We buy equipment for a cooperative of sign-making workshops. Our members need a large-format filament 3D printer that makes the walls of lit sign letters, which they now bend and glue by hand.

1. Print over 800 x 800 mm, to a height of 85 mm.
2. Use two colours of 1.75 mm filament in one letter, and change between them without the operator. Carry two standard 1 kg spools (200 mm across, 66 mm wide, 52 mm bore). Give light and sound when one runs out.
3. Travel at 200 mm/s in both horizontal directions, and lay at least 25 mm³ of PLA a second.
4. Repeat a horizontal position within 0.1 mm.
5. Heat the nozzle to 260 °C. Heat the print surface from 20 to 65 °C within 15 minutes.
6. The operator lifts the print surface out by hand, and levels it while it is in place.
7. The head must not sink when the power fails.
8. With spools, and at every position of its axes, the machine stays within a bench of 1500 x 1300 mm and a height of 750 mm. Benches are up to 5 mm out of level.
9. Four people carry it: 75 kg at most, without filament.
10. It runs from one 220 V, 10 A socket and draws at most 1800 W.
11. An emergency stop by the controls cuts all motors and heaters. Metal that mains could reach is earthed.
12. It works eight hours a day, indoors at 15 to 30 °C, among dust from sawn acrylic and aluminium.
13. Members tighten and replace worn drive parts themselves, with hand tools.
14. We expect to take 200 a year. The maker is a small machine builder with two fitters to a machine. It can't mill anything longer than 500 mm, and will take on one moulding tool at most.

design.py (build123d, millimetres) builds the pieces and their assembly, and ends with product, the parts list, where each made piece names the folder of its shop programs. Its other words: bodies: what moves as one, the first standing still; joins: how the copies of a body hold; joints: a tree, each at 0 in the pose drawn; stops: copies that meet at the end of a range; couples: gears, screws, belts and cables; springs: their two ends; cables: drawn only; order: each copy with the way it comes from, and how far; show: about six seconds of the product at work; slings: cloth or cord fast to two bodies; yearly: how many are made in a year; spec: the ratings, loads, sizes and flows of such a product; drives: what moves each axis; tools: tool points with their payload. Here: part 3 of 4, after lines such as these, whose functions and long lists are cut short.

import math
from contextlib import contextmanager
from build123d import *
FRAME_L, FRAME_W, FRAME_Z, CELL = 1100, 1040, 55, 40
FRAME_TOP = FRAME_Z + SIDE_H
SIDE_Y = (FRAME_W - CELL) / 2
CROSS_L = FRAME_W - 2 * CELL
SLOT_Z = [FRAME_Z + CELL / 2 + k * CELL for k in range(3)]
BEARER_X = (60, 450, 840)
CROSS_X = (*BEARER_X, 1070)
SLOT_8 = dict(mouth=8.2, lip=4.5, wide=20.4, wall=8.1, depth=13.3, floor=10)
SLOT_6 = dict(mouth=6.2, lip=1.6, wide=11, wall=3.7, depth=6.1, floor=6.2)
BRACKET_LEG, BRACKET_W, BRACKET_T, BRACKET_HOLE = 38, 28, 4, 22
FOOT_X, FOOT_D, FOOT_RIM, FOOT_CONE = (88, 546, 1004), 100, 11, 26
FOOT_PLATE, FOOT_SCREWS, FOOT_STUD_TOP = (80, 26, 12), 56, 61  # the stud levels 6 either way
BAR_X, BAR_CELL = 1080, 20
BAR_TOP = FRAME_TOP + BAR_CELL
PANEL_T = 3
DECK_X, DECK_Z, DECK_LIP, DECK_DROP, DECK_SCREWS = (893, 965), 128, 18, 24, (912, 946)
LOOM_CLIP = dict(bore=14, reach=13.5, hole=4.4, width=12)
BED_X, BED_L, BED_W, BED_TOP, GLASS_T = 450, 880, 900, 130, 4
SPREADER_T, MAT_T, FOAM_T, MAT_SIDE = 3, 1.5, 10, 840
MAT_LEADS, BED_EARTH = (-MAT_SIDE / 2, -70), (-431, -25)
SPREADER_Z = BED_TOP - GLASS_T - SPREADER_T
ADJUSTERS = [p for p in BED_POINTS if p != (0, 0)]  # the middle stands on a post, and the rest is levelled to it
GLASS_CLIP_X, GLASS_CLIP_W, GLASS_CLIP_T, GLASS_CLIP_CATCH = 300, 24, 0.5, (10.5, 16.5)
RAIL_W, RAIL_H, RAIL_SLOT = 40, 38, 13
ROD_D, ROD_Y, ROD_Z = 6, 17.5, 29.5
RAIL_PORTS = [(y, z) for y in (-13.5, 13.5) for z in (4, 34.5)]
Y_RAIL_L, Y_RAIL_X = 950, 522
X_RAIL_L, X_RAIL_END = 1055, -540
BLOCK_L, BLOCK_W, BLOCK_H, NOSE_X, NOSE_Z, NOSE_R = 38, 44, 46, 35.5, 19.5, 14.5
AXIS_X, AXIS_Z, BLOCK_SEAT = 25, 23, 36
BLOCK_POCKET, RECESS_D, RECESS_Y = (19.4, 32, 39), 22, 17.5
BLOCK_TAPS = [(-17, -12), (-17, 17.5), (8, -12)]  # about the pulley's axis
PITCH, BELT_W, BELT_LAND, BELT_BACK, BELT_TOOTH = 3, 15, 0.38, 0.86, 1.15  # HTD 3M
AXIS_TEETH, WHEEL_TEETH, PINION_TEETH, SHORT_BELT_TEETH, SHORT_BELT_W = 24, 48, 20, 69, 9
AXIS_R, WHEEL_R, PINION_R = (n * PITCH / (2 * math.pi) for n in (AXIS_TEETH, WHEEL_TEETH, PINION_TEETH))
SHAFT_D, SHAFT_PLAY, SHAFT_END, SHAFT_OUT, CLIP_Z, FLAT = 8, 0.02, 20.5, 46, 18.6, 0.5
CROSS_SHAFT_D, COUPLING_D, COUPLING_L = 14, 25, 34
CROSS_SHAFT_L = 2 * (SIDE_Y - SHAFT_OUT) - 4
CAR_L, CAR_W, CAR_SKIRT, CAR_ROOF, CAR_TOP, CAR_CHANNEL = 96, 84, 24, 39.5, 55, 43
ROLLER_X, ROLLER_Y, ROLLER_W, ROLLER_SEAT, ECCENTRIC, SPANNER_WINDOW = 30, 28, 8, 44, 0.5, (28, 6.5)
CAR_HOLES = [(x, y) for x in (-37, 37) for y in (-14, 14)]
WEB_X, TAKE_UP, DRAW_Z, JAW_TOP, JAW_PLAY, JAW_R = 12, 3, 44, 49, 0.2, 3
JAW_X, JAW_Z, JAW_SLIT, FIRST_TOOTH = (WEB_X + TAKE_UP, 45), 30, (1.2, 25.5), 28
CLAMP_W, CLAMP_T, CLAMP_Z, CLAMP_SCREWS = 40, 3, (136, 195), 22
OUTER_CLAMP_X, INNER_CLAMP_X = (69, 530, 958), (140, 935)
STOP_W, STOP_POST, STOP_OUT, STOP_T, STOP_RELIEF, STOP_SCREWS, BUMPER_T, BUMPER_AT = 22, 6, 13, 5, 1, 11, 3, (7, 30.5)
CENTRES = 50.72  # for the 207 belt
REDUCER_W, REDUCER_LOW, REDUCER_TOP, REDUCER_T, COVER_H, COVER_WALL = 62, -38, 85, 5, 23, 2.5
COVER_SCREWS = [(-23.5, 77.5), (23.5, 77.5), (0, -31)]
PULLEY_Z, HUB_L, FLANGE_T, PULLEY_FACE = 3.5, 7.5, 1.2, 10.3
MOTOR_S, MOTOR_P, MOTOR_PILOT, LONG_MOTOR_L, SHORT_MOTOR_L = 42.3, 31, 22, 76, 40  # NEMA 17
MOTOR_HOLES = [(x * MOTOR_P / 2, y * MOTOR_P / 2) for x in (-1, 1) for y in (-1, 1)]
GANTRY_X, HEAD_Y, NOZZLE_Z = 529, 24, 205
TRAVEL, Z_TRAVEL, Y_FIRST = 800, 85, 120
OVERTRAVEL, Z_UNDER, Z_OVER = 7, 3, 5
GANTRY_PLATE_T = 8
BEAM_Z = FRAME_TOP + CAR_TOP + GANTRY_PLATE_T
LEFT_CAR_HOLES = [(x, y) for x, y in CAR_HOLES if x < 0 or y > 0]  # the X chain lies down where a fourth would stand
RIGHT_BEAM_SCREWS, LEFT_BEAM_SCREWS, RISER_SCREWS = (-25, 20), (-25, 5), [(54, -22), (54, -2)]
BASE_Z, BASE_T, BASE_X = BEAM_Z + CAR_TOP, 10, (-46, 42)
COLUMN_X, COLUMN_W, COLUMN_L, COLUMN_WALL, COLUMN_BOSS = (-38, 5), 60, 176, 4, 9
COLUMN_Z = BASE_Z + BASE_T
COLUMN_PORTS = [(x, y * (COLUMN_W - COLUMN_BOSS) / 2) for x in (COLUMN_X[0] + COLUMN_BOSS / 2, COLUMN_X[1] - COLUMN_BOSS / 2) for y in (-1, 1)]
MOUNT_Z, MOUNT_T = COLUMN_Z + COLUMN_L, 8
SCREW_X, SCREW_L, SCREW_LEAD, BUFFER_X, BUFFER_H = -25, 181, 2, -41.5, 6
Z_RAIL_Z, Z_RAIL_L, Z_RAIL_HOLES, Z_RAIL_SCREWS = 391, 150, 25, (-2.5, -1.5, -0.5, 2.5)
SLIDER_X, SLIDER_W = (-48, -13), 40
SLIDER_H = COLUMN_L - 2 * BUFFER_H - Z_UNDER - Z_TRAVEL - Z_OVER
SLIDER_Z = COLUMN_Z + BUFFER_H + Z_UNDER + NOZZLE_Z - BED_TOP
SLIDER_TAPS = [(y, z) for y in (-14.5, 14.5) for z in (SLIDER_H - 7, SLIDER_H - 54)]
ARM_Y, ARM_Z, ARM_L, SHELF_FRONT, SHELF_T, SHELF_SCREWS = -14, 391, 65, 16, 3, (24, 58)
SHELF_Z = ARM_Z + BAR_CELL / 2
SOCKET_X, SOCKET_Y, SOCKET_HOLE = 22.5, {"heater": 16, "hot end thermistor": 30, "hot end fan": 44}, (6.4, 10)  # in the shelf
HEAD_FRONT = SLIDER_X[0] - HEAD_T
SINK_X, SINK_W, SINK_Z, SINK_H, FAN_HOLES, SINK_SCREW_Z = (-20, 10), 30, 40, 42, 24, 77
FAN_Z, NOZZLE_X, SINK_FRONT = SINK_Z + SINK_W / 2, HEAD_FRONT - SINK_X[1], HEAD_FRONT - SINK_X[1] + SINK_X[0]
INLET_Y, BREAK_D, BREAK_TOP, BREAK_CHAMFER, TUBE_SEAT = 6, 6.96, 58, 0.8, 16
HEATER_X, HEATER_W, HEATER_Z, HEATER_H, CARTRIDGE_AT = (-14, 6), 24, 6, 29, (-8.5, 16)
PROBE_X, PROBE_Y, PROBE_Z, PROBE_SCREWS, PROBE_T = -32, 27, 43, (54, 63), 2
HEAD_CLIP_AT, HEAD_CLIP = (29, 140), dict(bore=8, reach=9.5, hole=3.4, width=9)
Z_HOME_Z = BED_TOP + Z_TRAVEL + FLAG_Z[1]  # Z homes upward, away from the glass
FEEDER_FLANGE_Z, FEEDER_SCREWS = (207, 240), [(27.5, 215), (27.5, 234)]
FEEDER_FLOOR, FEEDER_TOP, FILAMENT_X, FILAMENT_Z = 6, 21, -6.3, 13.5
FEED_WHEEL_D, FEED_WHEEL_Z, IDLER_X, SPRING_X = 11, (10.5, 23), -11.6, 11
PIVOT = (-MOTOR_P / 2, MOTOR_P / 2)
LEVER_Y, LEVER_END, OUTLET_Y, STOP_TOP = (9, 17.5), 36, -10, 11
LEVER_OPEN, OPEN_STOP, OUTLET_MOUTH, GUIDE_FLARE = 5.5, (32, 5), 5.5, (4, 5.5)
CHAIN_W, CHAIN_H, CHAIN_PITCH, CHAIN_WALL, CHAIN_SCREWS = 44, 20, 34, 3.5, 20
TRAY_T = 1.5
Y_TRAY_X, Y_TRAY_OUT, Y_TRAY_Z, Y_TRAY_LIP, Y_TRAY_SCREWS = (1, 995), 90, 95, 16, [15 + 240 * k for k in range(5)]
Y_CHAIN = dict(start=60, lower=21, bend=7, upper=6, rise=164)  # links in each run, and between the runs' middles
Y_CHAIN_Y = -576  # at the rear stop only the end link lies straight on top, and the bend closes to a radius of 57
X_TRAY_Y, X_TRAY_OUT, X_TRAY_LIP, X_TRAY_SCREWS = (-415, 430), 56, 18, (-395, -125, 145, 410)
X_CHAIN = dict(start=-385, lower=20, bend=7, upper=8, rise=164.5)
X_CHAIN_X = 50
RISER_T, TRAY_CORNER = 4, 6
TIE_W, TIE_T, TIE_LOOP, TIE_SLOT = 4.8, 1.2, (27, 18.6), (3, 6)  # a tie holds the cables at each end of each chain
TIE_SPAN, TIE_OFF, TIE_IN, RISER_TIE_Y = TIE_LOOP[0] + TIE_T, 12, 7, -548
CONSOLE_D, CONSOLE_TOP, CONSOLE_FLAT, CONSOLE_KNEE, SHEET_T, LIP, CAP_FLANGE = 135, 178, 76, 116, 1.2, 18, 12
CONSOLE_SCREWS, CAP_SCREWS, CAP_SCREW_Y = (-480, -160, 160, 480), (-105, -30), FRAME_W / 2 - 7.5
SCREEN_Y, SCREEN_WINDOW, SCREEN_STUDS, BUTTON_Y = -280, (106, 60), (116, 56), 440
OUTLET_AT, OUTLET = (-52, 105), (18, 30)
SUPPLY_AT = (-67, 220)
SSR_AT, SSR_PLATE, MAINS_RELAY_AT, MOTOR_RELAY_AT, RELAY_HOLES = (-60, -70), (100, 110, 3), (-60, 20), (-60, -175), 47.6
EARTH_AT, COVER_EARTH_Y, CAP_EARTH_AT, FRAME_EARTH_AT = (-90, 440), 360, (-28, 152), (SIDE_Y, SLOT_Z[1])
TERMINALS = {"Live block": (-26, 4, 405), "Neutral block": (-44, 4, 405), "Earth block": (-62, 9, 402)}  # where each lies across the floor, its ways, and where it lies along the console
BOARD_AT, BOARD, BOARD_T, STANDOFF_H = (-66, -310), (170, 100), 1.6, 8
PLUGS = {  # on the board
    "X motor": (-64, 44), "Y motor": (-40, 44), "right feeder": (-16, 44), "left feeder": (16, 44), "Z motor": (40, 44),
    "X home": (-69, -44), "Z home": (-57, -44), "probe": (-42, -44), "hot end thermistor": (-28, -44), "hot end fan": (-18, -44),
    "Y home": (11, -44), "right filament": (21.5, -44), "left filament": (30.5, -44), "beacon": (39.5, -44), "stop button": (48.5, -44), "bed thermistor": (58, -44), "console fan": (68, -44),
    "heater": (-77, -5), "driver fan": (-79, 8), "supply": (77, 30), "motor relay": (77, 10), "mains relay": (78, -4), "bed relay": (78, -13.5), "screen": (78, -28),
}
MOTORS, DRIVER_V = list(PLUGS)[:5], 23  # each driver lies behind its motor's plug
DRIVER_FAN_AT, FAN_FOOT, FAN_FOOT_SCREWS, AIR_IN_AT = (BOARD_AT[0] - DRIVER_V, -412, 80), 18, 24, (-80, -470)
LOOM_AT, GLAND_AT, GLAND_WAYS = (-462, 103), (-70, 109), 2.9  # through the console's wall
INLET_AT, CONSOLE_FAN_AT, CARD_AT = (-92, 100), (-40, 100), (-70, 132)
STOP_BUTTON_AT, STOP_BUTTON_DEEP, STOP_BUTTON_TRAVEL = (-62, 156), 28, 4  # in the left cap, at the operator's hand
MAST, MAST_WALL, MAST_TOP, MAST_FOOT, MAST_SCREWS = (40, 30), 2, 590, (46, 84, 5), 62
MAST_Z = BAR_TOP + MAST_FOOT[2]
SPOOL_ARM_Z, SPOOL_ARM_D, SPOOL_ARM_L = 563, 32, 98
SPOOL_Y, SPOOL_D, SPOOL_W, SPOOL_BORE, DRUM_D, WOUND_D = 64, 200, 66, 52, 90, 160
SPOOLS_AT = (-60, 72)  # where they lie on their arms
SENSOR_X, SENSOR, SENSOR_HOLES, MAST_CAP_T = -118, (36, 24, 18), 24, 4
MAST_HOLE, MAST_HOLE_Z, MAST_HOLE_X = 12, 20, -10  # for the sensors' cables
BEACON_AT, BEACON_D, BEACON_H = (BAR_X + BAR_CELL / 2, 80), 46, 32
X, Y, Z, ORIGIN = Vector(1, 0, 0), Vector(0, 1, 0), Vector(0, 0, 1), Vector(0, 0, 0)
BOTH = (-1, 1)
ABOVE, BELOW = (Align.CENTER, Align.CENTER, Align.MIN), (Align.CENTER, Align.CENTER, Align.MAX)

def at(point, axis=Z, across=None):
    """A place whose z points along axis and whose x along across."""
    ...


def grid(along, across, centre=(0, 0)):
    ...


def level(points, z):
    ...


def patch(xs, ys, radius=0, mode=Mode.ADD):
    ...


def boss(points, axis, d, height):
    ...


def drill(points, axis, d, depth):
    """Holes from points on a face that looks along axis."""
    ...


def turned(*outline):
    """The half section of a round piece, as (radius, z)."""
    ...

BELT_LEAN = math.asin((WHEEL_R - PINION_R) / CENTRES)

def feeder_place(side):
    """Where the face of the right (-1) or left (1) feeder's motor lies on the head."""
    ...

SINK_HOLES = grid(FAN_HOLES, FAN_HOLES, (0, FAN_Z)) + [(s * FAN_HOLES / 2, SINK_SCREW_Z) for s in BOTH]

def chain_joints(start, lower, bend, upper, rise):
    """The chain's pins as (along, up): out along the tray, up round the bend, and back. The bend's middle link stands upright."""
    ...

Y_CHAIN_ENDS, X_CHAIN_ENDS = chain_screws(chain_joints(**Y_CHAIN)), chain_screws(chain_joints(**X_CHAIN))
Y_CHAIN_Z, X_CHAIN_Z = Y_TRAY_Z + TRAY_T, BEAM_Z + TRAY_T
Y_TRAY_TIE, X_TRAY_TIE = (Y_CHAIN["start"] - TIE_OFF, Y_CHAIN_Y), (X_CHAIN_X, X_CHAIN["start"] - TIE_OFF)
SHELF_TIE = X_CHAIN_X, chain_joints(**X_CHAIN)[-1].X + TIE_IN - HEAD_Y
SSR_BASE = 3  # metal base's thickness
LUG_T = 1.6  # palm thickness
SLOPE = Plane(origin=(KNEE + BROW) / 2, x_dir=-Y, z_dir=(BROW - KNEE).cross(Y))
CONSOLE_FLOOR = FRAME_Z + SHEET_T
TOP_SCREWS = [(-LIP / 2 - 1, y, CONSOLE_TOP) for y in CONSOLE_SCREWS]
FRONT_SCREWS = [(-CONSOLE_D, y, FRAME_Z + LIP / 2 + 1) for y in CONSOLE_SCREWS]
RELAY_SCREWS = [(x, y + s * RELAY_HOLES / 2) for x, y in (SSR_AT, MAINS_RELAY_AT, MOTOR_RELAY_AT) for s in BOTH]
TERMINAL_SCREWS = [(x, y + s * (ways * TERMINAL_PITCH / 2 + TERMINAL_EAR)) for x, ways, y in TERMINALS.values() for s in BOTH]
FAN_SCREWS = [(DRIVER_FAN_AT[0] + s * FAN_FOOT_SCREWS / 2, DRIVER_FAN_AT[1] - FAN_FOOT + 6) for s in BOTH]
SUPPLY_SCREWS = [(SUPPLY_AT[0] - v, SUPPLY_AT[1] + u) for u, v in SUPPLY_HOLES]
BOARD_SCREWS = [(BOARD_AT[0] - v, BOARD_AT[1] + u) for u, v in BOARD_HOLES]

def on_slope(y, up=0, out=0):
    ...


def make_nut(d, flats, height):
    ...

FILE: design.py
def make_lock_nut(d, flats, hexagon, height):
    with BuildPart() as nut:
        add(make_nut(d, flats, hexagon))
        revolve(turned((d / 2, hexagon), (0.47 * flats, hexagon), (0.4 * flats, height), (d / 2, height)), Axis.Z)
    return nut.part


def sleeve(bore, outside, length):
    with BuildPart() as ring:
        Cylinder(outside / 2, length, align=ABOVE)
        drill([(0, 0, length)], Z, bore, length)
    return ring.part


def make_stud(d, low, high):
    with BuildPart() as stud:
        boss([(0, 0, low)], Z, d, high - low)
    return stud.part


def make_clinch_nut():
    with BuildPart() as nut:
        revolve(turned((2, -0.9), (2.7, -0.9), (2.7, 0), (3.95, 0), (3.95, 2), (2, 2)), Axis.Z)
    return nut.part


HAMMER_NUTS = {8: (19, 7.8, 5, 2.5, 2.2), 6: (10, 5.8, 3.1, 1, 1.3)}  # length, width, head, bevel, neck


def make_hammer_nut(slot, d):
    length, width, head, bevel, neck = HAMMER_NUTS[slot]
    with BuildPart() as nut:  # its shoulders bear on z = 0, and the slot runs along x
        with BuildSketch(Plane.YZ) as side:
            patch((-length / 2, length / 2), (-head, 0))
            chamfer(side.vertices().group_by(Axis.Y)[0], bevel)
        extrude(amount=width / 2, both=True)
        for size, amount, mode in ((length, -head, Mode.INTERSECT), (width, neck, Mode.ADD)):
            with BuildSketch() as plan:
                Rectangle(width, size)
                fillet([v for v in plan.vertices() if v.X * v.Y > 0], width * 0.49)
            extrude(amount=amount, mode=mode)
        drill([(0, 0, neck)], Z, d, head + neck)
    return nut.part


def make_bumper():
    with BuildPart() as pad:
        Cone(4.2, 5, BUMPER_T, align=BELOW)
    return pad.part


# ---------------------------------------------------------------- where everything goes, in the order of assembly

# Set screws, and screws on whatever moves, go in with threadlocker.
PLACES, BODIES, STEPS = {}, {"frame": []}, [[]]
JOINS, JOINTS, COUPLES, STOPS, DRIVES, SPRINGS, SLINGS = [], [], [], [], [], [], []


class Site:
    """A sub-assembly's own coordinates, and the body that its pieces belong to."""

    def __init__(self, body, base=Location()):
        self.body, self.base = body, base

    def on(self, place=Location(), body=None):
        return Site(body or self.body, self.base * place)

    def point(self, p=ORIGIN):
        return [round(v, 4) for v in (self.base * Pos(Vector(p))).position]

    def way(self, v):
        return [round(c, 6) for c in (self.base * Pos(Vector(v))).position - self.base.position]

    def copy(self, piece, place=Location(), body=None):
        PLACES.setdefault(piece, []).append(self.base * place)
        name = f"{piece}-{len(PLACES[piece])}"
        BODIES.setdefault(body or self.body, []).append(name)
        return name

    def step(self, names, way=Z, travel=40, **more):
        STEPS[-1].append({"put": names, "from": self.way(way), "travel": travel, **more})
        return names

    def put(self, piece, place=Location(), way=Z, travel=40, body=None):
        return self.step([self.copy(piece, place, body)], way, travel)[0]

    def several(self, piece, points, axis=Z, travel=20, way=None):
        return self.step([self.copy(piece, at(p, axis)) for p in points], way or axis, travel)

    def screws(self, piece, seats, axis=Z):
        return self.several(piece, seats, axis, float(piece.rpartition("x")[2]) + 2)

    def round_corner(self, piece, seats, axis, travel, then):
        """Screws that are brought in from the side before they go down their axis."""
        STEPS[-1].append({"put": [self.copy(piece, at(p, axis)) for p in seats], "path": [self.way(axis * travel), self.way(then)]})

    def slot_nuts(self, slot, d, points, axis, along):
        """Hammer nuts under points on a profile's face: each drops in and turns a quarter."""
        lip = {8: SLOT_8, 6: SLOT_6}[slot]["lip"]
        for p in points:
            name = self.copy(f"Hammer nut {slot} M{d}", at(Vector(p) - axis * lip, axis, along))
            self.step([name], axis, 14, turn={"at": self.point(p), "axis": self.way(axis), "angle": 90})

    def laid(self, piece, place, how="threaded"):
        name = self.copy(piece, place)
        STEPS[-1].append({"put": [name], "in_place": how})
        return name

    @contextmanager
    def group(self, name, way=Z, travel=60):
        STEPS.append([])
        yield
        steps = STEPS.pop()
        STEPS[-1].append({"group": name, "steps": steps})
        self.step(["@" + name], way, travel)

    def hinge(self, name, point=ORIGIN, axis=Z, **more):
        JOINTS.append({"name": name, "type": "hinge", "on": self.body, "moves": name, "at": self.point(point), "axis": self.way(axis), **more})


def join(kind, names, other):
    JOINS.extend([name, other, kind] for name in names)


def moved(points, by):
    return [Vector(p) + by for p in points]


def clinch_nuts(site, points, sheet):
    join("press", site.several("Clinch nut M4", points, -Z, 5), sheet)


def earth_stud(site, point, inward, toward, sheet):
    """A stud pressed in from a panel's outer face, with a tag and a lock nut on it."""
    join("press", site.several("Stud M4x10", [point], inward, 12, -inward), sheet)
    site.put("Earth tag", at(Vector(point) + inward * SHEET_T, inward, toward), inward, 12)
    site.several("Lock nut M4", [Vector(point) + inward * (SHEET_T + LUG_T)], inward, 12)


def build_frame(frame):
    for side in BOTH:
        frame.put("Side member", Pos(0, side * SIDE_Y, SLOT_Z[1]), Y * side)
        if side < 0:
            frame.several("Cross member", [(x, 0, SLOT_Z[0]) for x in CROSS_X], way=Y)
    for x, along in [(x, X) for x in BEARER_X] + [(x, -X) for x in CROSS_X]:
        for side in BOTH:
            inward = Y * -side
            corner = Vector(x, side * CROSS_L / 2, SLOT_Z[0]) + along * CELL / 2
            for leg, axis in ((along, inward), (inward, along)):
                frame.slot_nuts(8, 5, [corner + leg * BRACKET_HOLE], axis, leg)
            frame.put("Corner bracket", at(corner, along.cross(inward), along))
            for leg, axis in ((along, inward), (inward, along)):
                frame.round_corner("Button screw M5x12", [corner + leg * BRACKET_HOLE + axis * BRACKET_T], axis, 40, Z * 120)
    feet, under = [(x, s * SIDE_Y) for x in FOOT_X for s in BOTH], FRAME_Z - FOOT_PLATE[2]
    screws = [(x + s * FOOT_SCREWS / 2, y) for x, y in feet for s in BOTH]
    frame.slot_nuts(8, 5, level(screws, FRAME_Z), -Z, X)
    frame.several("Foot plate", level(feet, under), way=-Z)
    frame.screws("Cap screw M5x20", level(screws, under), -Z)
    for k, foot in enumerate(feet):
        with frame.group(f"foot {k + 1}", -Z, 20):
            frame.put("Levelling foot", Pos(*foot))
            frame.several("Thin nut M12", [(*foot, under - 6)])
    clips = [(x, LOOM_AT[0] + LOOM_CLIP["reach"], FRAME_Z + CELL) for x in BEARER_X]
    frame.slot_nuts(8, 4, clips, Z, Y)
    frame.step([frame.copy("Loom clip", at(p, Z, -Y)) for p in clips])
    frame.screws("Button screw M4x12", moved(clips, Z * 2))


def build_bed(frame):
    bed, top = frame.on(Pos(BED_X, 0, 0)), FRAME_Z + CELL
    bed.slot_nuts(8, 4, [(0, 0, top)], Z, Y)
    bed.put("Bed post", Pos(0, 0, top))
    bed.several("Large washer M4", level(ADJUSTERS, top))
    for name, p in zip(bed.several("Bed spring", level(ADJUSTERS, top + 1)), ADJUSTERS):
        SPRINGS.append({"copy": name, "from": ["frame", bed.point((*p, top + 1))], "to": ["frame", bed.point((*p, SPREADER_Z))]})
    with bed.group("hot plate", Z, 100):
        spreader = bed.put("Spreader", Pos(0, 0, SPREADER_Z))
        mat = bed.put("Heater mat", Pos(0, 0, SPREADER_Z), -Z)
        join("glue", [spreader, bed.put("Insulation", Pos(0, 0, SPREADER_Z - MAT_T), -Z)], mat)
        bed.screws("Countersunk screw M4x12", [(*BED_EARTH, SPREADER_Z + SPREADER_T)])
        bed.put("Earth tag", at((*BED_EARTH, SPREADER_Z), -Z, -Y), -Z, 12)
        bed.several("Lock nut M4", [(*BED_EARTH, SPREADER_Z - LUG_T)], -Z, 12)
        bed.screws("Bed screw M4x80", level(ADJUSTERS, SPREADER_Z + SPREADER_T))
        bed.several("Nut M4", level(ADJUSTERS, SPREADER_Z), -Z, 80)  # they lock the screws to the spreader, as its guide pins
    bed.screws("Countersunk screw M4x40", [(0, 0, SPREADER_Z + SPREADER_T)])  # it clamps spreader and post to the middle bearer
    bed.several("Large washer M4", level(ADJUSTERS, FRAME_Z), -Z, 22)
    bed.several("Hand wheel", level(ADJUSTERS, FRAME_Z - 1), -Z, 22)  # they level the bed from below, with the glass on: 0.7 a turn
    join("rests", [bed.put("Glass", Pos(0, 0, BED_TOP - GLASS_T), Z, 80)], spreader)
    for x, y in grid(2 * GLASS_CLIP_X, BED_W):
        out = Y * math.copysign(1, y)
        join("snap", [bed.put("Glass clip", at((x, y, SPREADER_Z), Z, out.cross(Z)), out, 20)], spreader)
    for s in BOTH:
        frame.slot_nuts(8, 5, [(x, s * CROSS_L / 2, SLOT_Z[1]) for x in DECK_SCREWS], Y * -s, X)
    frame.put("Rear deck", Pos(0, 0, DECK_Z), Z, 80)
    for s in BOTH:
        frame.screws("Button screw M5x12", [(x, s * (CROSS_L / 2 - SHEET_T), SLOT_Z[1]) for x in DECK_SCREWS], Y * -s)


def build_carriage(car, name, rods):
    carriage = car.put("Carriage")
    low = ROD_Z - ROLLER_W / 2
    for k, (x, y) in enumerate(grid(2 * ROLLER_X, 2 * ROLLER_Y)):
        roller = f"{name} roller {k + 1}"
        car.put("Eccentric spacer" if y > 0 else "Roller spacer", Pos(x, y, low + ROLLER_W), -Z, 20)
        outer, _ = car.step([car.copy("Track roller outer ring", Pos(x, y, ROD_Z), roller), car.copy("Track roller inner ring", Pos(x, y, low))], -Z, 20)
        car.screws("Button screw M5x25", [(x, y, low)], -Z)
        car.several("Lock nut M5", [(x, y, ROLLER_SEAT)], Z, 14)
        car.hinge(roller, (x, y, ROD_Z))
        COUPLES.append({"follows": roller, "drive": name[0], "between": [outer, rods[y > 0]], "friction": True})
    return carriage


def build_belt_end(end):
    """The jaw goes on the belt in the open, and slides into the carriage; a screw at the carriage's end, which nothing covers, draws the belt tight."""
    jaw = end.put("Belt jaw", way=X, travel=JAW_X[1])
    end.round_corner("Button screw M5x40", [(JAW_X[1], 0, DRAW_Z)], X, 46, Z * 30)
    return jaw


def build_end(end, body, pulley, shaft, open_sides):
    """An end block with its pulley; the shaft's long end points to -y."""
    block = end.put("End block")
    hub = end.on(at((AXIS_X, 0, AXIS_Z), -Y, -X))
    turning = hub.on(body=body)
    pulley = turning.put(pulley, way=X, travel=45)
    shaft = turning.put(shaft, travel=80)
    turning.several("Set screw M4x5", [(SHAFT_D / 2 - FLAT + 5, 0, 0)], X, 30)
    for s in BOTH:
        seat = at((0, 0, s * RECESS_Y), Z * s)
        outer, inner = hub.step([hub.copy("Flanged bearing outer ring", seat), turning.copy("Flanged bearing inner ring", seat)], Z * s, 36)
        join("press", [outer], block)
        join("glue", [inner], shaft)  # a retaining compound that lets go under a puller
        turning.put("Circlip", at((0, 0, s * CLIP_Z), Z * s), Z * s, 30)
        if s not in open_sides:
            join("press", [hub.put("Bore plug", seat, Z * s, 8)], block)
    return pulley


def build_reducer(reducer, name, shaft_body, axis):
    rotor, belt_z = f"{name} rotor", PULLEY_Z + HUB_L + FLANGE_T + (PULLEY_FACE - SHORT_BELT_W) / 2
    reducer.put("Reducer plate")
    reducer.screws("Button screw M3x10", level(BLOCK_TAPS, REDUCER_T))
    run = CENTRES * math.cos(BELT_LEAN)
    mesh = BELT_LEAN + (-BELT_LEAN * WHEEL_R - run) % PITCH / PINION_R
    turning = reducer.on(Pos(0, CENTRES) * Rot(0, 0, 90 - math.degrees(mesh) % (360 / PINION_TEETH)), rotor)
    motor = reducer.step([reducer.copy("Axis motor", Pos(0, CENTRES)), turning.copy("Axis motor shaft")], -Z, 30)
    seats = [(x, CENTRES + y, REDUCER_T) for x, y in MOTOR_HOLES]
    reducer.several("Large washer M3", seats)
    reducer.screws("Button screw M3x10", moved(seats, Z * 0.8))
    wheel = reducer.on(Rot(0, 0, 180), shaft_body)
    with reducer.group(f"{name} reduction", Z, 25):  # the belt goes round the loose pulleys, and the three go on together
        pulleys = [site.put(piece, Pos(0, 0, PULLEY_Z)) for site, piece in ((turning, "Motor pulley"), (wheel, "Reduction wheel"))]
        belt = reducer.laid("Reduction belt", Pos(0, 0, belt_z) * Rot(0, 0, 90))
    for site, flat in ((turning, 2), (wheel, SHAFT_D / 2 - FLAT)):
        site.round_corner("Set screw M4x5", [(flat + 5, 0, PULLEY_Z + HUB_L / 2)], X, 25, Z * 30)
    reducer.put("Reducer cover", Pos(0, 0, REDUCER_T), Z, 25)
    reducer.several("Cap screw M3x6", level(COVER_SCREWS, REDUCER_T + COVER_WALL), travel=COVER_H + 8)
    reducer.hinge(rotor, (0, CENTRES, 0))
    COUPLES.append({"follows": rotor, "drive": shaft_body, "between": pulleys, "belt": belt})
    # At the driver's 2 A peak the motor holds 0.8 / sqrt(2) N m, and runs with half of that; through 20 : 48, on a 24 tooth pulley
    holding = round(0.8 / math.sqrt(2) * WHEEL_TEETH / PINION_TEETH / AXIS_R * 1000)
    DRIVES.append({"joint": axis, "by": motor, "rated": holding // 2, "peak": holding, "speed": 200, "brake": False})

def build_module(module, name, length, position, rider, shaft, motor):
    """A belt module; name begins with its axis. Gives its carriage."""
    axis, shaft_body, idler = name[0], f"{name[0]} shaft", f"{name} idler"
    profile = module.put(f"{axis} profile")
    rods = [module.put(f"{axis} guide rod", at((0, s * ROD_Y, ROD_Z), X), Y * s, 10) for s in BOTH]
    join("crimp", rods, profile)  # laid into the open seats, whose lips are then rolled shut
    car = module.on(Pos(position, 0, 0), rider)
    with car.group(f"{name} carriage", X, length / 2 - position + CAR_L):
        carriage = build_carriage(car, name, rods)
    # The belt is drawn through the profile while both its ends are open, and led round each pulley before that block is screwed on
    belt = module.laid(f"{axis} belt", at((-length / 2 - AXIS_X, BELT_W / 2, AXIS_Z), -Y, X))
    pulleys = []
    for s, *parts in ((1, shaft_body, "Axis pulley", shaft, BOTH if shaft == "Drive shaft" else (1,)), (-1, idler, "Idler pulley", "Idler shaft", ())):
        end = module.on(at((s * length / 2, 0, 0), Z, X * s))
        with end.group(f"{name} {'drive' if s > 0 else 'idler'} end", X, 30):
            pulleys.append(build_end(end, *parts))
        end.screws("Cap screw M3x45", [(BLOCK_SEAT, y, z) for y, z in RAIL_PORTS], X)
    jaws = [build_belt_end(car.on(at(ORIGIN, Z, X * s))) for s in BOTH]
    module.hinge(idler, (-length / 2 - AXIS_X, 0, AXIS_Z), Y)
    if motor:
        module.hinge(shaft_body, (length / 2 + AXIS_X, 0, AXIS_Z), Y)
        build_reducer(module.on(at((length / 2 + AXIS_X, -BLOCK_W / 2, AXIS_Z), -Y, X)), name, shaft_body, axis)
    for jaw in jaws:
        COUPLES.append({"follows": shaft_body, "drive": axis, "ratio": 360 / (AXIS_TEETH * PITCH), "between": [pulleys[0], jaw], "belt": belt})
    return carriage


def build_stops(module, axis, side, first, home, position, carriage):
    """At the end home (0 or 1) a switch senses the head of a roller's screw, some 5 before the stop."""
    normal, face, ends = Y * side, side * RAIL_W / 2, (first - OVERTRAVEL, first + TRAVEL + OVERTRAVEL)
    for s, end in zip(BOTH, ends):
        x = end + s * (CAR_L / 2 + BUMPER_T + STOP_POST / 2)
        spots = [(x + k * STOP_SCREWS / 2, face, RAIL_SLOT) for k in BOTH]
        module.slot_nuts(6, 5, spots, normal, X)
        stop = module.put("End stop", at((x, face, 0), Z, X * side), normal, 20)
        module.round_corner("Cap screw M5x10", moved(spots, normal * STOP_T), normal, 22, Z * 20)
        bumper = module.put("Bumper", at((x - s * STOP_POST / 2, face + side * BUMPER_AT[0], BUMPER_AT[1]), X * s), X * -s, 8)
        join("glue", [bumper], stop)
        STOPS.append({"joint": axis, "at": end - position, "between": [carriage, bumper]})
    spot = Vector(ends[home] + BOTH[home] * ROLLER_X, face, RAIL_SLOT)
    module.slot_nuts(6, 3, [spot], normal, X)
    module.put("Home switch", at(spot, normal, X * -side), normal, 15)
    module.round_corner("Cap screw M3x10", [spot + normal * 5], normal, 14, Z * 120)
    return [end - position for end in ends]


def build_y_axis(frame):
    position, carriages, middle = GANTRY_X - Y_RAIL_X, [], CROSS_SHAFT_L / 2 + 2
    shaft = frame.on(at((Y_RAIL_X + Y_RAIL_L / 2 + AXIS_X, 0, FRAME_TOP + AXIS_Z), Y, -X), "Y shaft")
    for side, name in zip(BOTH, ("Y right", "Y left")):
        module = frame.on(Pos(Y_RAIL_X, side * SIDE_Y, FRAME_TOP))
        with module.group(f"{name} module", Z if side < 0 else Y, 80):
            carriages.append(build_module(module, name, Y_RAIL_L, position, "gantry", "Drive shaft" if side < 0 else "Stub shaft", side < 0))
        for xs, out in ((OUTER_CLAMP_X, side), (INNER_CLAMP_X, -side)):
            normal, face = Y * out, side * SIDE_Y + out * CELL / 2
            for slot, z in ((8, SLOT_Z[2]), (6, FRAME_TOP + RAIL_SLOT)):
                frame.slot_nuts(slot, 5, [(x + s * CLAMP_SCREWS / 2, face, z) for x in xs for s in BOTH], normal, X)
            frame.step([frame.copy("Clamp plate", at((x, face, 0), normal, Z.cross(normal))) for x in xs], normal, 8)
            for screw, z in (("Button screw M5x12", SLOT_Z[2]), ("Button screw M5x8", FRAME_TOP + RAIL_SLOT)):
                frame.screws(screw, [(x + s * CLAMP_SCREWS / 2, face + out * CLAMP_T, z) for x in xs for s in BOTH], normal)
        if side < 0:
            datum = module
            shaft.put("Coupling", Pos(0, 0, -middle), Z, 25)
            shaft.put("Cross shaft", way=Z, travel=25)
            shaft.put("Coupling", at((0, 0, middle), -Z, X), Z, 25)
    for out, radius in ((10, SHAFT_D / 2 - FLAT), (-10, CROSS_SHAFT_D / 2)):
        shaft.round_corner("Set screw M4x5", [(radius + 5, 0, s * (middle + out)) for s in BOTH], X, 50, Y * 100)
    travel = build_stops(datum, "Y", 1, Y_FIRST - Y_RAIL_X, 0, position, carriages[0])
    JOINTS.insert(0, {"name": "Y", "type": "slide", "on": "frame", "moves": "gantry", "at": [GANTRY_X, -SIDE_Y, FRAME_TOP + ROD_Z], "axis": [1, 0, 0], "range": travel})


def build_x_axis(gantry):
    middle = X_RAIL_END + X_RAIL_L / 2
    module, position = gantry.on(at((0, middle, 0), Z, -Y)), middle - HEAD_Y
    with gantry.group("gantry", Z, 120):
        carriage = build_module(module, "X", X_RAIL_L, position, "carriage", "Stub shaft", True)
        travel = build_stops(module, "X", -1, middle - TRAVEL / 2, 1, position, carriage)
        for side, piece, screws in ((-1, "Right gantry plate", RIGHT_BEAM_SCREWS), (1, "Left gantry plate", LEFT_BEAM_SCREWS)):
            spots = [(0, side * SIDE_Y + y) for y in screws]
            gantry.slot_nuts(6, 5, level(spots, 0), -Z, Y)
            gantry.put(piece, Pos(0, side * SIDE_Y, -GANTRY_PLATE_T), -Z)
            gantry.screws("Countersunk screw M5x12", level(spots, -GANTRY_PLATE_T), -Z)
        spots = [(RAIL_W / 2, y, RAIL_SLOT) for y in X_TRAY_SCREWS]
        gantry.slot_nuts(6, 5, spots, X, Y)
        with gantry.group("X tray", X):
            clinch_nuts(gantry, [(X_CHAIN_X + s * CHAIN_SCREWS / 2, X_CHAIN_ENDS[0], 0) for s in BOTH], gantry.put("X tray"))
        gantry.screws("Button screw M5x6", moved(spots, X * TRAY_T), X)
    gantry.screws("Cap screw M5x16", [(x, s * SIDE_Y + y, 0) for s, holes in zip(BOTH, (CAR_HOLES, LEFT_CAR_HOLES)) for x, y in holes])
    JOINTS.insert(1, {"name": "X", "type": "slide", "on": "gantry", "moves": "carriage", "at": gantry.point((0, HEAD_Y, ROD_Z)), "axis": [0, -1, 0], "range": travel})


def build_hot_end(hot):
    (x, z), top, half = CARTRIDGE_AT, HEATER_Z + HEATER_H, HEATER_W / 2
    hot.put("Heater block")
    hot.put("Nozzle", way=-Z, travel=12)
    hot.put("Cartridge heater", at((x, -10, z), -Y), -Y, 26)
    hot.several("Set screw M3x5", [(x, 0, z - 7.99)], -Z, 8)
    hot.put("Thermistor", at((x, half, top - 4), Y), Y, 8)
    hot.several("Heat break", [(0, s * INLET_Y, 0) for s in BOTH], travel=10)
    hot.put("Heat sink", travel=25)
    for s in BOTH:
        hot.several("Set screw M3x5", [(0, s * (INLET_Y + BREAK_D / 2 + 5), FAN_Z - 3)], Y * s, 8)
        hot.put("Push fitting", at((0, s * INLET_Y, SINK_Z + SINK_H), Z, Y), Z, 8)


def build_head(head):
    head.put("Head plate", at((SLIDER_X[0], 0, 0), -X, -Y), -X)
    head.screws("Countersunk screw M4x12", [(HEAD_FRONT, y, SLIDER_Z - NOZZLE_Z + z) for y, z in SLIDER_TAPS], -X)
    with head.group("hot end", -X, 30):
        build_hot_end(head.on(Pos(NOZZLE_X, 0, 0)))
    head.screws("Button screw M3x35", [(SINK_FRONT, y, z) for y, z in SINK_HOLES[4:]], -X)
    head.put("Hot end fan", at((SINK_FRONT, 0, FAN_Z), -X, -Y), -X, 15)
    head.screws("Cap screw M3x45", [(SINK_FRONT - 10, y, z) for y, z in SINK_HOLES[:4]], -X)
    head.put("Z flag", Pos(SLIDER_X[0], 0, 0), Y, 30)
    probe = head.on(Pos(HEAD_FRONT, PROBE_Y, 0))
    probe.put("Probe bracket", way=-X)
    probe.screws("Button screw M3x10", [(-PROBE_T, 0, z) for z in PROBE_SCREWS], -X)
    probe.put("Probe", Pos(PROBE_X, 0, PROBE_Z), -Z, 10)
    probe.screws("Button screw M3x6", [(PROBE_X + s * 9, 0, PROBE_Z + PROBE_T) for s in BOTH])
    for s in BOTH:
        head.put("Cable clip", at((HEAD_FRONT, s * HEAD_CLIP_AT[0], HEAD_CLIP_AT[1]), -X, Y * s), -X, 10)
        head.screws("Button screw M3x6", [(HEAD_FRONT - 2, s * HEAD_CLIP_AT[0], HEAD_CLIP_AT[1])], -X)
    head.screws("Button screw M3x4", [(HEAD_FRONT, -PROBE_Y, z) for z in PROBE_SCREWS], -X)


def build_feeder(head, side):
    feeder = head.on(feeder_place(side))
    hand, out = ("Right", 1) if side < 0 else ("Left", -1)
    wheel, lever, idler = (f"{hand.lower()} {part}" for part in ("feeder", "lever", "idler"))
    turning, swinging = feeder.on(body=wheel), feeder.on(body=lever)
    pivot = out * PIVOT[0], PIVOT[1]
    head.put(f"{hand} feeder bracket", way=Y * side)
    head.screws("Button screw M3x8", [(HEAD_FRONT, side * y, z) for y, z in FEEDER_SCREWS], -X)
    case, _, shaft = feeder.step([feeder.copy("Feeder motor", Rot(0, 0, 180)), feeder.copy("Feeder motor stator"), turning.copy("Feeder motor shaft")], -Z, 28)
    turning.put("Feed wheel", travel=16)
    turning.several("Set screw M3x3", [(5, 0, FEED_WHEEL_Z[1] - 3.5)], X, 6)
    body = feeder.put(f"{hand} feeder body", travel=26)
    feeder.screws("Button screw M3x10", [(-out * MOTOR_P / 2, -MOTOR_P / 2, FEEDER_FLOOR)])
    feeder.screws("Button screw M3x25", [(out * MOTOR_P / 2, -MOTOR_P / 2, FEEDER_TOP)])
    feeder.put("Push fitting", at((out * FILAMENT_X, -MOTOR_S / 2, FILAMENT_Z), -Y), -Y, 8)
    with feeder.group(lever, Z, 22):
        handle = swinging.put(f"{hand} feeder lever")
        seat = Pos(out * IDLER_X, 0, FILAMENT_Z - 2)
        swinging.step([swinging.copy("Idler bearing outer ring", seat, idler), swinging.copy("Idler bearing inner ring", seat)], Z, 12)
        swinging.screws("Button screw M3x8", [(out * IDLER_X, 0, FILAMENT_Z + 2)])
    feeder.put("Pivot sleeve", Pos(*pivot, FEEDER_FLOOR), travel=18)
    feeder.screws("Button screw M3x25", [(*pivot, FEEDER_TOP)])
    ends = [(out * SPRING_X, y, FILAMENT_Z) for y in (OUTLET_Y - 2, LEVER_Y[0] + 2)]
    spring = feeder.put("Feeder spring", at(ends[0], Y), Z, 14)
    SPRINGS.append({"copy": spring, "from": [feeder.body, feeder.point(ends[0])], "to": [lever, feeder.point(ends[1])]})
    feeder.hinge(wheel)
    feeder.hinge(lever, (*pivot, FILAMENT_Z), Z * -out, range=[0, LEVER_OPEN])
    swinging.hinge(idler, (out * IDLER_X, 0, FILAMENT_Z))
    STOPS.extend({"joint": lever, "at": end, "between": [handle, body]} for end in (0, LEVER_OPEN))
    DRIVES.append({"joint": wheel, "by": [case, shaft], "rated": 0.21, "peak": 0.42, "speed": 625, "brake": False})


def build_z_axis(unit):
    head, top = unit.on(body="head"), MOUNT_Z + MOUNT_T
    with unit.group("Z unit", Z, 120):
        unit.put("Z column", Pos(0, 0, COLUMN_Z))
        with unit.group("Z base", -Z, 20):
            unit.put("Z base", Pos(0, 0, BASE_Z))
            lower = unit.put("Z buffer", Pos(BUFFER_X, 0, COLUMN_Z), Z, 10)
        unit.screws("Countersunk screw M4x20", level(COLUMN_PORTS, BASE_Z), -Z)
        unit.put("Chain arm", Pos(COLUMN_X[1], ARM_Y, ARM_Z), X)
        unit.screws("Countersunk screw M5x16", [(0, ARM_Y, ARM_Z)], -X)
        middle = SLIDER_Z + SLIDER_H / 2
        unit.step([unit.copy("Z rail", at((0, 0, Z_RAIL_Z), -X, Z)), head.copy("Z rail block", at((0, 0, middle), -X, Z))], -X, 50)
        unit.screws("Cap screw M3x8", [(-3.5, 0, Z_RAIL_Z + k * Z_RAIL_HOLES) for k in Z_RAIL_SCREWS], -X)
        with unit.group("Z drive", Z, 190):
            face, under = at((SCREW_X, 0, top), -Z, -Y), at((SCREW_X, 0, SLIDER_Z), -Z)
            unit.put("Z motor mount", Pos(0, 0, MOUNT_Z))
            case, _, screw = unit.step([unit.copy("Z motor", face), unit.copy("Z motor stator", face), unit.copy("Lead screw", face, "Z screw")], Z, 190)
            unit.screws("Cap screw M3x12", [(SCREW_X + x, y, MOUNT_Z) for x, y in MOTOR_HOLES], -Z)
            upper = unit.put("Z buffer", at((BUFFER_X, 0, MOUNT_Z), -Z), -Z, 10)
            slider = head.put("Z slider", Pos(0, 0, SLIDER_Z), -Z, 160)
            nut = head.put("Lead nut", under, -Z, 100)
            head.screws("Button screw M3x10", [(SCREW_X, s * 8, SLIDER_Z - 3.5) for s in BOTH], -Z)
        unit.screws("Button screw M4x16", level(COLUMN_PORTS, top))
        head.screws("Cap screw M3x10", [(SLIDER_X[1] - 7, y, z) for y, z in grid(20, 20, (0, middle))], -X)
        spot = Vector(COLUMN_PORTS[0][0], COLUMN_W / 2, Z_HOME_Z)
        unit.put("Home switch", at(spot, Y, -Z), Y, 15)
        unit.screws("Cap screw M3x10", [spot + Y * 5], Y)
        build_head(HEAD)
    unit.screws("Cap screw M5x20", [(y, x, COLUMN_Z) for x, y in CAR_HOLES])
    for side in BOTH:
        build_feeder(HEAD, side)
    spots = [(x, ARM_Y, SHELF_Z) for x in SHELF_SCREWS]
    unit.slot_nuts(6, 5, spots, Z, X)
    with unit.group("chain shelf", X):
        nuts = [(X_CHAIN_X + s * CHAIN_SCREWS / 2, X_CHAIN_ENDS[1] - HEAD_Y, SHELF_Z) for s in BOTH]
        shelf, sockets = unit.put("Chain shelf", Pos(0, 0, SHELF_Z)), [(SOCKET_X, y, SHELF_Z + SHELF_T) for y in SOCKET_Y.values()]
        clinch_nuts(unit, nuts, shelf)
        join("snap", unit.step([unit.copy("Head socket", Pos(p)) for p in sockets], Z, 15), shelf)
    unit.screws("Button screw M5x8", moved(spots, Z * SHELF_T))
    unit.step([unit.copy("Head plug", Pos(p)) for p in sockets], -Z, 12)
    travel = [BED_TOP - Z_UNDER - NOZZLE_Z, BED_TOP + Z_TRAVEL + Z_OVER - NOZZLE_Z]  # below the glass only as far as a low bed may lie
    JOINTS.insert(2, {"name": "Z", "type": "slide", "on": "carriage", "moves": "head", "at": unit.point((0, 0, middle)), "axis": [0, 0, 1], "range": travel})
    unit.hinge("Z screw", (SCREW_X, 0, top))
    COUPLES.append({"follows": "Z screw", "drive": "Z", "ratio": -360 / SCREW_LEAD, "between": [screw, nut], "unit": True})
    STOPS.extend({"joint": "Z", "at": end, "between": [slider, buffer]} for end, buffer in zip(travel, (lower, upper)))
    DRIVES.append({"joint": "Z", "by": [case, screw], "rated": 200, "peak": 300, "speed": 10, "brake": False})


def build_chains(frame, gantry, unit):
    spots = [(x, -FRAME_W / 2, SLOT_Z[1]) for x in Y_TRAY_SCREWS]
    across = [s * CHAIN_SCREWS / 2 for s in BOTH]
    frame.slot_nuts(8, 5, spots, -Y, X)
    with frame.group("Y tray", -Y):
        clinch_nuts(frame, [(Y_CHAIN_ENDS[0], Y_CHAIN_Y + y, Y_TRAY_Z) for y in across], frame.put("Y tray"))
    frame.screws("Button screw M5x12", moved(spots, Y * -TRAY_T), -Y)
    plate, top = gantry.on(Pos(0, -SIDE_Y, 0)), Y_CHAIN_Z + Y_CHAIN["rise"] - BEAM_Z
    moving = [(Y_CHAIN_ENDS[1] - GANTRY_X, Y_CHAIN_Y + SIDE_Y + y) for y in across]
    plate.put("Chain riser", way=X)
    plate.screws("Button screw M4x10", level(RISER_SCREWS, RISER_T))
    SLINGS.append([frame.laid("Y cable chain", Pos(0, Y_CHAIN_Y, Y_CHAIN_Z)), "frame", "gantry"])
    frame.screws("Button screw M4x6", [(Y_CHAIN_ENDS[0], Y_CHAIN_Y + y, Y_CHAIN_Z + 2.5) for y in across])
    plate.screws("Button screw M4x6", level(moving, top + 2.5))
    SLINGS.append([gantry.laid("X cable chain", at((X_CHAIN_X, 0, TRAY_T), Z, Y)), "gantry", "carriage"])
    gantry.screws("Button screw M4x6", [(X_CHAIN_X + x, X_CHAIN_ENDS[0], TRAY_T + 2.5) for x in across])
    unit.screws("Button screw M4x8", [(X_CHAIN_X + x, X_CHAIN_ENDS[1] - HEAD_Y, X_CHAIN_Z + X_CHAIN["rise"] + 2.5) for x in across])
    for site, point, along, plate in ((frame, (*Y_TRAY_TIE, Y_TRAY_Z), X, "Y tray"), (gantry, (X_CHAIN_X, RISER_TIE_Y, top - RISER_T), Y, "Chain riser"),
                                      (gantry, (*X_TRAY_TIE, 0), -Y, "X tray"), (unit, (*SHELF_TIE, SHELF_Z), -Y, "Chain shelf")):
        join("tie", [site.laid("Cable tie", at(point, Z, along), "tied")], f"{plate}-1")


def fan_screws(site, face):
    """Through a sheet whose back lies on z = 0 of face."""
    fan, holes = site.on(face), grid(32, 32)
    fan.put("Console fan", travel=15)
    fan.screws("Button screw M3x16", level(holes, -SHEET_T), -Z)
    fan.several("Nut M3", level(holes, 10), Z, 8)


def build_console(frame):
    floor, board, tapping = CONSOLE_FLOOR, BOARD_SCREWS, "Tapping screw 2.9x6.5"
    with frame.group("console", -X):
        base = frame.put("Console base")
        clinch_nuts(frame, level(RELAY_SCREWS + TERMINAL_SCREWS, FRAME_Z), base)
        join("press", frame.several("Standoff M3x8", level(board, FRAME_Z), way=-Z), base)
        join("snap", frame.several("Round grommet", [(0, *LOOM_AT)], X, 8), base)
        join("glue", [frame.put("Air filter", Pos(*AIR_IN_AT, FRAME_Z), -Z, 15)], base)
        frame.step([SUPPLY.copy(piece) for piece in ("Power supply", "Power supply terminal cover")], Z, 30)
        frame.screws("Button screw M4x5", level(SUPPLY_SCREWS, FRAME_Z), -Z)
        frame.put("Relay plate", Pos(*SSR_AT, floor))
        frame.step([SSR.copy(f"Solid state relay {part}") for part in ("base", "body", "terminals", "lamp")])
        frame.step([relay.copy("Stop relay") for relay in (MAINS_RELAY, MOTOR_RELAY)])
        frame.step([frame.copy(piece, Pos(x, y, floor)) for piece, (x, _, y) in TERMINALS.items()])
        frame.screws("Button screw M4x10", level(RELAY_SCREWS[:2], floor + SSR_PLATE[2] + SSR_BASE))
        frame.screws("Button screw M4x6", level(RELAY_SCREWS[2:] + TERMINAL_SCREWS, floor + 3))
        earth_stud(frame, (*EARTH_AT, FRAME_Z), Z, -Y, base)
        GLAND.put("Gland", travel=12)
        frame.several("Gland nut", [(0, *GLAND_AT)], X, 10)
        with frame.group("controller"):
            controller = CONTROLLER.put("Controller board")
            join("solder", CONTROLLER.step([CONTROLLER.copy("Stepper driver", Pos(PLUGS[motor][0], DRIVER_V, BOARD_T)) for motor in MOTORS]), controller)
        frame.screws("Button screw M3x6", level(board, FRAME_Z + STANDOFF_H + BOARD_T))
        with frame.group("driver fan"):
            frame.put("Fan bracket", Pos(*DRIVER_FAN_AT[:2], floor))
            fan_screws(frame, at(DRIVER_FAN_AT, Y, X))
        frame.screws(tapping, level(FAN_SCREWS, FRAME_Z), -Z)
        for side, piece in zip(BOTH, ("Right console cap", "Left console cap")):
            end, out = frame.on(Pos(0, side * FRAME_W / 2, 0)), Y * side
            with end.group(piece.lower(), out):
                cap = end.put(piece)
                earth_stud(end, (CAP_EARTH_AT[0], 0, CAP_EARTH_AT[1]), -out, -Z, cap)
                if side < 0:
                    join("snap", [end.put("Oval grommet", at((OUTLET_AT[0], 0, OUTLET_AT[1]), out, X), out, 8)], cap)
                else:
                    fan_screws(end, at((CONSOLE_FAN_AT[0], -SHEET_T, CONSOLE_FAN_AT[1]), -Y, X))
        frame.screws(tapping, [(x, s * CAP_SCREW_Y, FRAME_Z) for x in CAP_SCREWS for s in BOTH], -Z)
    frame.round_corner("Cap screw M8x16", [(-SHEET_T, s * SIDE_Y, z) for s in BOTH for z in SLOT_Z[::2]], -X, 36, Z * 140)
    for piece, off in (("Frame earth tag", SHEET_T), ("Button screw M8x12", SHEET_T + LUG_T)):
        STEPS[-1].append({"put": [frame.copy(piece, at((-off, *FRAME_EARTH_AT), -X, -Y))], "path": [[-12.5, 0, 0], [-25, -50, 0], [0, 0, 140]]})
    for socket, (x, z), span in (("Mains inlet", INLET_AT, 36), ("Card socket", CARD_AT, 40)):
        end.put(socket, at((x, 0, z), Y, -X), Y)
        end.screws("Tapping screw 2.9x9.5", [(x + s * span / 2, 3, z) for s in BOTH], Y)
    stop = end.on(at((STOP_BUTTON_AT[0], 0, STOP_BUTTON_AT[1]), Y, X))
    pair = stop.step([stop.copy("Stop button"), stop.copy("Stop button head", body="stop button")])
    stop.several("Stop button nut", [(0, 0, -SHEET_T)], -Z, 30)
    JOINTS.append({"name": "stop button", "type": "slide", "on": "frame", "moves": "stop button", "at": stop.point(), "axis": stop.way(-Z), "range": [0, STOP_BUTTON_TRAVEL], "holds_by": pair})
    out, studs = SLOPE.z_dir, grid(*SCREEN_STUDS, (SCREEN_Y, 0))
    with frame.group("console cover", out):
        cover = frame.put("Console cover")
        join("press", frame.several("Stud M3x10", [on_slope(*p) for p in studs], -out, 12, out), cover)
        earth_stud(frame, on_slope(COVER_EARTH_Y), -out, Y, cover)
        frame.put("Touch screen", at(on_slope(SCREEN_Y, 0, -SHEET_T), out, -Y), -out, 15)
        frame.several("Nut M3", [on_slope(*p, -SHEET_T - 3) for p in studs], -out, 10)
        frame.step([frame.copy(piece, at(on_slope(BUTTON_Y), out)) for piece in ("Power button", "Power button lens")], out)
        frame.several("Button nut", [on_slope(BUTTON_Y, 0, -SHEET_T)], -out, 32)
    frame.screws(tapping, TOP_SCREWS)
    frame.screws(tapping, FRONT_SCREWS, -X)
    frame.screws(tapping, [on_slope(s * CAP_SCREW_Y) for s in BOTH], out)


def build_rear(frame):
    spots = grid(BAR_CELL, 2 * SIDE_Y, (BAR_X, 0))
    frame.slot_nuts(8, 5, level(spots, FRAME_TOP), Z, X)
    frame.put("Rear bar", Pos(BAR_X, 0, BAR_TOP - BAR_CELL / 2))
    frame.several("Large washer M5", level(spots, BAR_TOP))
    frame.screws("Button screw M5x30", level(spots, BAR_TOP + 1.2))
    mast, spots = frame.on(Pos(BAR_X, 0, 0)), grid(BAR_CELL, MAST_SCREWS)
    mast.slot_nuts(6, 5, level(spots, BAR_TOP), Z, Y)
    with mast.group("mast"):
        tube = mast.put("Mast", Pos(0, 0, MAST_Z))
        foot, cap = mast.put("Mast foot", Pos(0, 0, BAR_TOP), -Z), mast.put("Mast cap", Pos(0, 0, MAST_TOP))
        join("weld", [foot, cap], tube)
        join("snap", mast.several("Mast grommet", [(-MAST[0] / 2, 0, MAST_Z + MAST_HOLE_Z)], -X, 8), tube)
        join("snap", mast.several("Cap grommet", [(MAST_HOLE_X, 0, MAST_TOP + MAST_CAP_T)], Z, 8), cap)
    mast.screws("Button screw M5x10", level(spots, MAST_Z))
    mast.several("Filament sensor", [(SENSOR_X, s * SPOOL_Y, MAST_TOP + MAST_CAP_T) for s in BOTH])
    mast.screws("Button screw M3x10", [(SENSOR_X + x, y, MAST_TOP) for x, y in grid(SENSOR_HOLES, 2 * SPOOL_Y)], -Z)
    frame.slot_nuts(6, 5, [(*BEACON_AT, BAR_TOP)], Z, Y)
    frame.step([frame.copy("Alarm beacon", Pos(*BEACON_AT, BAR_TOP)), frame.copy("Alarm beacon dome", Pos(*BEACON_AT, BAR_TOP + BEACON_H))], Z, 10)
    frame.put("Rear panel", at((FRAME_L, 0, SLOT_Z[1]), X, Y), X)
    spots = [(FRAME_L + PANEL_T, s * SIDE_Y, z) for s in BOTH for z in SLOT_Z[::2]]
    frame.several("Washer M8", spots, X)
    frame.screws("Cap screw M8x16", moved(spots, X * 1.6), X)
    mast.put("Threaded rod M8x70", at((0, 35, SPOOL_ARM_Z), Y), Y, 60)
    drop = (SPOOL_BORE - SPOOL_ARM_D) / 2
    for s, y, colour in zip(BOTH, SPOOLS_AT, ("Orange", "Blue")):
        arm = mast.put("Spool arm", at((0, s * MAST[1] / 2, SPOOL_ARM_Z), Y * s), Y * s, 25)
        place = at((0, y, SPOOL_ARM_Z - drop), Y * s)
        spool = [mast.copy("Spool", place), mast.copy(f"{colour} filament", place)]
        STEPS[-1].append({"put": spool, "path": [[0, 0, drop], [0, s * SPOOL_ARM_L, 0]]})
        join("rests", spool[:1], arm)


FRAME = Site("frame")
GANTRY = Site("gantry", Pos(GANTRY_X, 0, BEAM_Z))
Z_UNIT = Site("carriage", Pos(GANTRY_X, HEAD_Y, 0))
HEAD = Z_UNIT.on(Pos(0, 0, NOZZLE_Z), "head")
SUPPLY, SSR = (FRAME.on(at((*spot, CONSOLE_FLOOR + up), Z, along)) for spot, up, along in ((SUPPLY_AT, 0, Y), (SSR_AT, SSR_PLATE[2], -Y)))
MAINS_RELAY, MOTOR_RELAY = (FRAME.on(Pos(*spot, CONSOLE_FLOOR)) for spot in (MAINS_RELAY_AT, MOTOR_RELAY_AT))
GLAND = FRAME.on(at((-SHEET_T, *GLAND_AT), -X, -Z))
CONTROLLER = FRAME.on(at((*BOARD_AT, FRAME_Z + STANDOFF_H), Z, Y))
build_frame(FRAME)
build_bed(FRAME)
build_y_axis(FRAME)
build_x_axis(GANTRY)
build_z_axis(Z_UNIT)
build_chains(FRAME, GANTRY, Z_UNIT)
build_console(FRAME)
build_rear(FRAME)


# ---------------------------------------------------------------- cables, tubes and filament

CABLES = []
MAINS_D, MOTOR_D, PAIR_D, SIGNAL_D, FAN_LEAD_D, LANE_PITCH = 3, 4.4, 3.5, 2.5, 1.3, (5, 4.8)  # a pair is 2 x 0.5 mm2 in a sheath
BROWN, BLUE, GREEN, RED = "brown plastic", "blue plastic", "green plastic", "red plastic"
FAN_LEADS = (-1.25, RED), (1.25, "black plastic")


def way(site, *corners, bend=14, lane=(0, 0), across=None):
    """Points and directions along straight runs with round corners. A lane lies so far across, and so far over, the middle of a bundle."""
    corners = [Vector(c) for c in corners]
    runs = [(b - a).normalized() for a, b in zip(corners, corners[1:])]
    shift = across * lane[0] + runs[0].cross(across) * lane[1] if across else ORIGIN
    nodes = [(corners[0] + shift, runs[0])]
    for corner, before, after in zip(corners[1:], runs, runs[1:]):
        angle = before.get_angle(after)
        reach = bend * math.tan(math.radians(angle / 2))
        nodes.append((corner - before * reach + shift, before))
        shift = shift.rotate(Axis(ORIGIN, before.cross(after)), angle)
        nodes.append((corner + after * reach + shift, after))
    nodes.append((corners[-1] + shift, runs[-1]))
    return [[site.body, site.point(p), site.way(v)] for p, v in nodes]


def spot(site, point, direction):
    return [[site.body, site.point(point), site.way(Vector(direction).normalized())]]


def cable(d, *ways, finish="black rubber"):
    nodes = [node for part in ways for node in part]
    CABLES.append({"d": d, "finish": finish, "through": [b for a, b in zip([None] + nodes, nodes) if a is None or math.dist(a[1], b[1]) > 0.5]})


def back(nodes):
    return [[body, point, [-v for v in direction]] for body, point, direction in nodes[::-1]]


def from_plug(name, height, toward, aside=0):
    """Up from a plug on the controller, and level toward a point."""
    start = Vector(CONTROLLER.point((*PLUGS[name], BOARD_T + 4))) + (X if abs(PLUGS[name][0]) > 75 else Y) * aside
    turn, toward = Vector(start.X, start.Y, height), Vector(toward)
    return way(FRAME, start, turn, turn + (Vector(toward.X, toward.Y, height) - turn).normalized() * 16)


def through_chain(fixed, moving, place, links, lane):
    joints = chain_joints(**links)
    nodes, top = spot(Site(fixed, place), (joints[0].X - TIE_OFF - TIE_W, lane[0], joints[0].Y + lane[1]), X), links["lower"] + links["bend"] // 2
    for k in (0, *range(links["lower"] - 1, links["lower"] + links["bend"] + 1), len(joints) - 3):
        along = (joints[k + 1] - joints[k]).normalized()
        p = (joints[k] + joints[k + 1]) / 2 + Z.cross(along) * lane[1]
        nodes += spot(Site(fixed if k <= top else moving, place), (p.X, lane[0], p.Y), (along.X, 0, along.Y))
    return nodes


def harness(plug, across, over):
    """From the controller out of the console's right end and through the Y chain, in one of two layers of five lanes."""
    lane, (x, z) = (across * LANE_PITCH[0], over * LANE_PITCH[1] / 2), OUTLET_AT
    out = way(FRAME, (x, -FRAME_W / 2 + 60, z), (x, Y_CHAIN_Y, z), (-12, Y_CHAIN_Y, z + 3), bend=32, lane=(0.92 * lane[0], lane[1]), across=Z)
    return from_plug(plug, out[0][1][2], out[0][1]) + out + through_chain("frame", "gantry", Pos(0, Y_CHAIN_Y, Y_CHAIN_Z), Y_CHAIN, lane)


def to_carriage(plug, across, over):
    """On round the gantry's right end and through the X chain, to the shelf behind the Z column."""
    lane = across * LANE_PITCH[0], over * LANE_PITCH[1] / 2
    x, z = GANTRY_X + X_CHAIN_X, Y_CHAIN_Z + Y_CHAIN["rise"] + CHAIN_H / 2
    corner = way(Site("gantry"), (x + 25, Y_CHAIN_Y, z), (x, Y_CHAIN_Y, z), (x, Y_CHAIN_Y + 45, z), bend=25, lane=(-lane[0], -lane[1]), across=-Y)
    chain = at((x, 0, X_CHAIN_Z), Z, Y)
    return harness(plug, across, over) + corner + through_chain("gantry", "carriage", chain, X_CHAIN, (-lane[0], -lane[1]))


def off_shelf(across, over):
    """Where a lane leaves the X chain, in the Z unit's coordinates."""
    return Vector(X_CHAIN_X + across * LANE_PITCH[0], X_CHAIN_ENDS[1] - HEAD_Y + 10, X_CHAIN_Z + X_CHAIN["rise"] + CHAIN_H / 2 + over * LANE_PITCH[1] / 2)

def wire_gantry():
    socket, top = 4.5 - SHORT_MOTOR_L, Y_CHAIN_Z + Y_CHAIN["rise"] + CHAIN_H / 2 + LANE_PITCH[1] / 2
    gantry, x, y = Site("gantry"), GANTRY_X - BLOCK_W / 2 + LONG_MOTOR_L - 4.5, X_RAIL_END - AXIS_X
    cable(MOTOR_D, harness("X motor", 2, -1), way(gantry, (x + 20, y, top), (x, y, top), (x, y, BEAM_Z + AXIS_Z + CENTRES - MOTOR_S / 2 + 3)))
    home, lower = -TRAVEL / 2 - OVERTRAVEL - ROLLER_X - 8, top - LANE_PITCH[1] - BEAM_Z
    cable(SIGNAL_D, harness("X home", 2, 1), way(GANTRY, (76, y - 1, lower), (66, y - 1, lower), (66, home - 16, lower), (66, home - 16, -3), (-24.5, home, -3), (-24.5, home, RAIL_SLOT - 4), bend=8))
    p, z = off_shelf(-1, 1), MOUNT_Z + MOUNT_T - socket
    cable(MOTOR_D, to_carriage("Z motor", -1, 1), way(Z_UNIT, p, (p.X, -12, p.Z), (14, -2, p.Z + 44), (14, 0, z), (SCREW_X + MOTOR_S / 2 - 3, 0, z)))
    for side, name, lane in ((-1, "right feeder", (0, 1)), (1, "left feeder", (1, 1))):
        p, feeder = off_shelf(*lane), HEAD.on(feeder_place(side))
        plug, turn = (Vector(feeder.point((0, MOTOR_S / 2 + out, socket))) for out in (-3, 14))
        crown = turn + Z * 30  # a bow that follows the head down
        bow = way(Site("head"), crown - Y * side * 30 - Z * 18, crown - Y * side * 30, crown, turn, plug)
        cable(MOTOR_D, to_carriage(name, *lane), way(Z_UNIT, p, (p.X, -14, p.Z), (p.X - 4, -14, p.Z + 18)), bow)
    p = off_shelf(-2, 1)
    cable(SIGNAL_D, to_carriage("Z home", -2, 1), way(Z_UNIT, p, (p.X, -5, p.Z), (9, -2, p.Z), (9, 34.5, Z_HOME_Z), (COLUMN_PORTS[0][0] + 4, 34.5, Z_HOME_Z), bend=8))
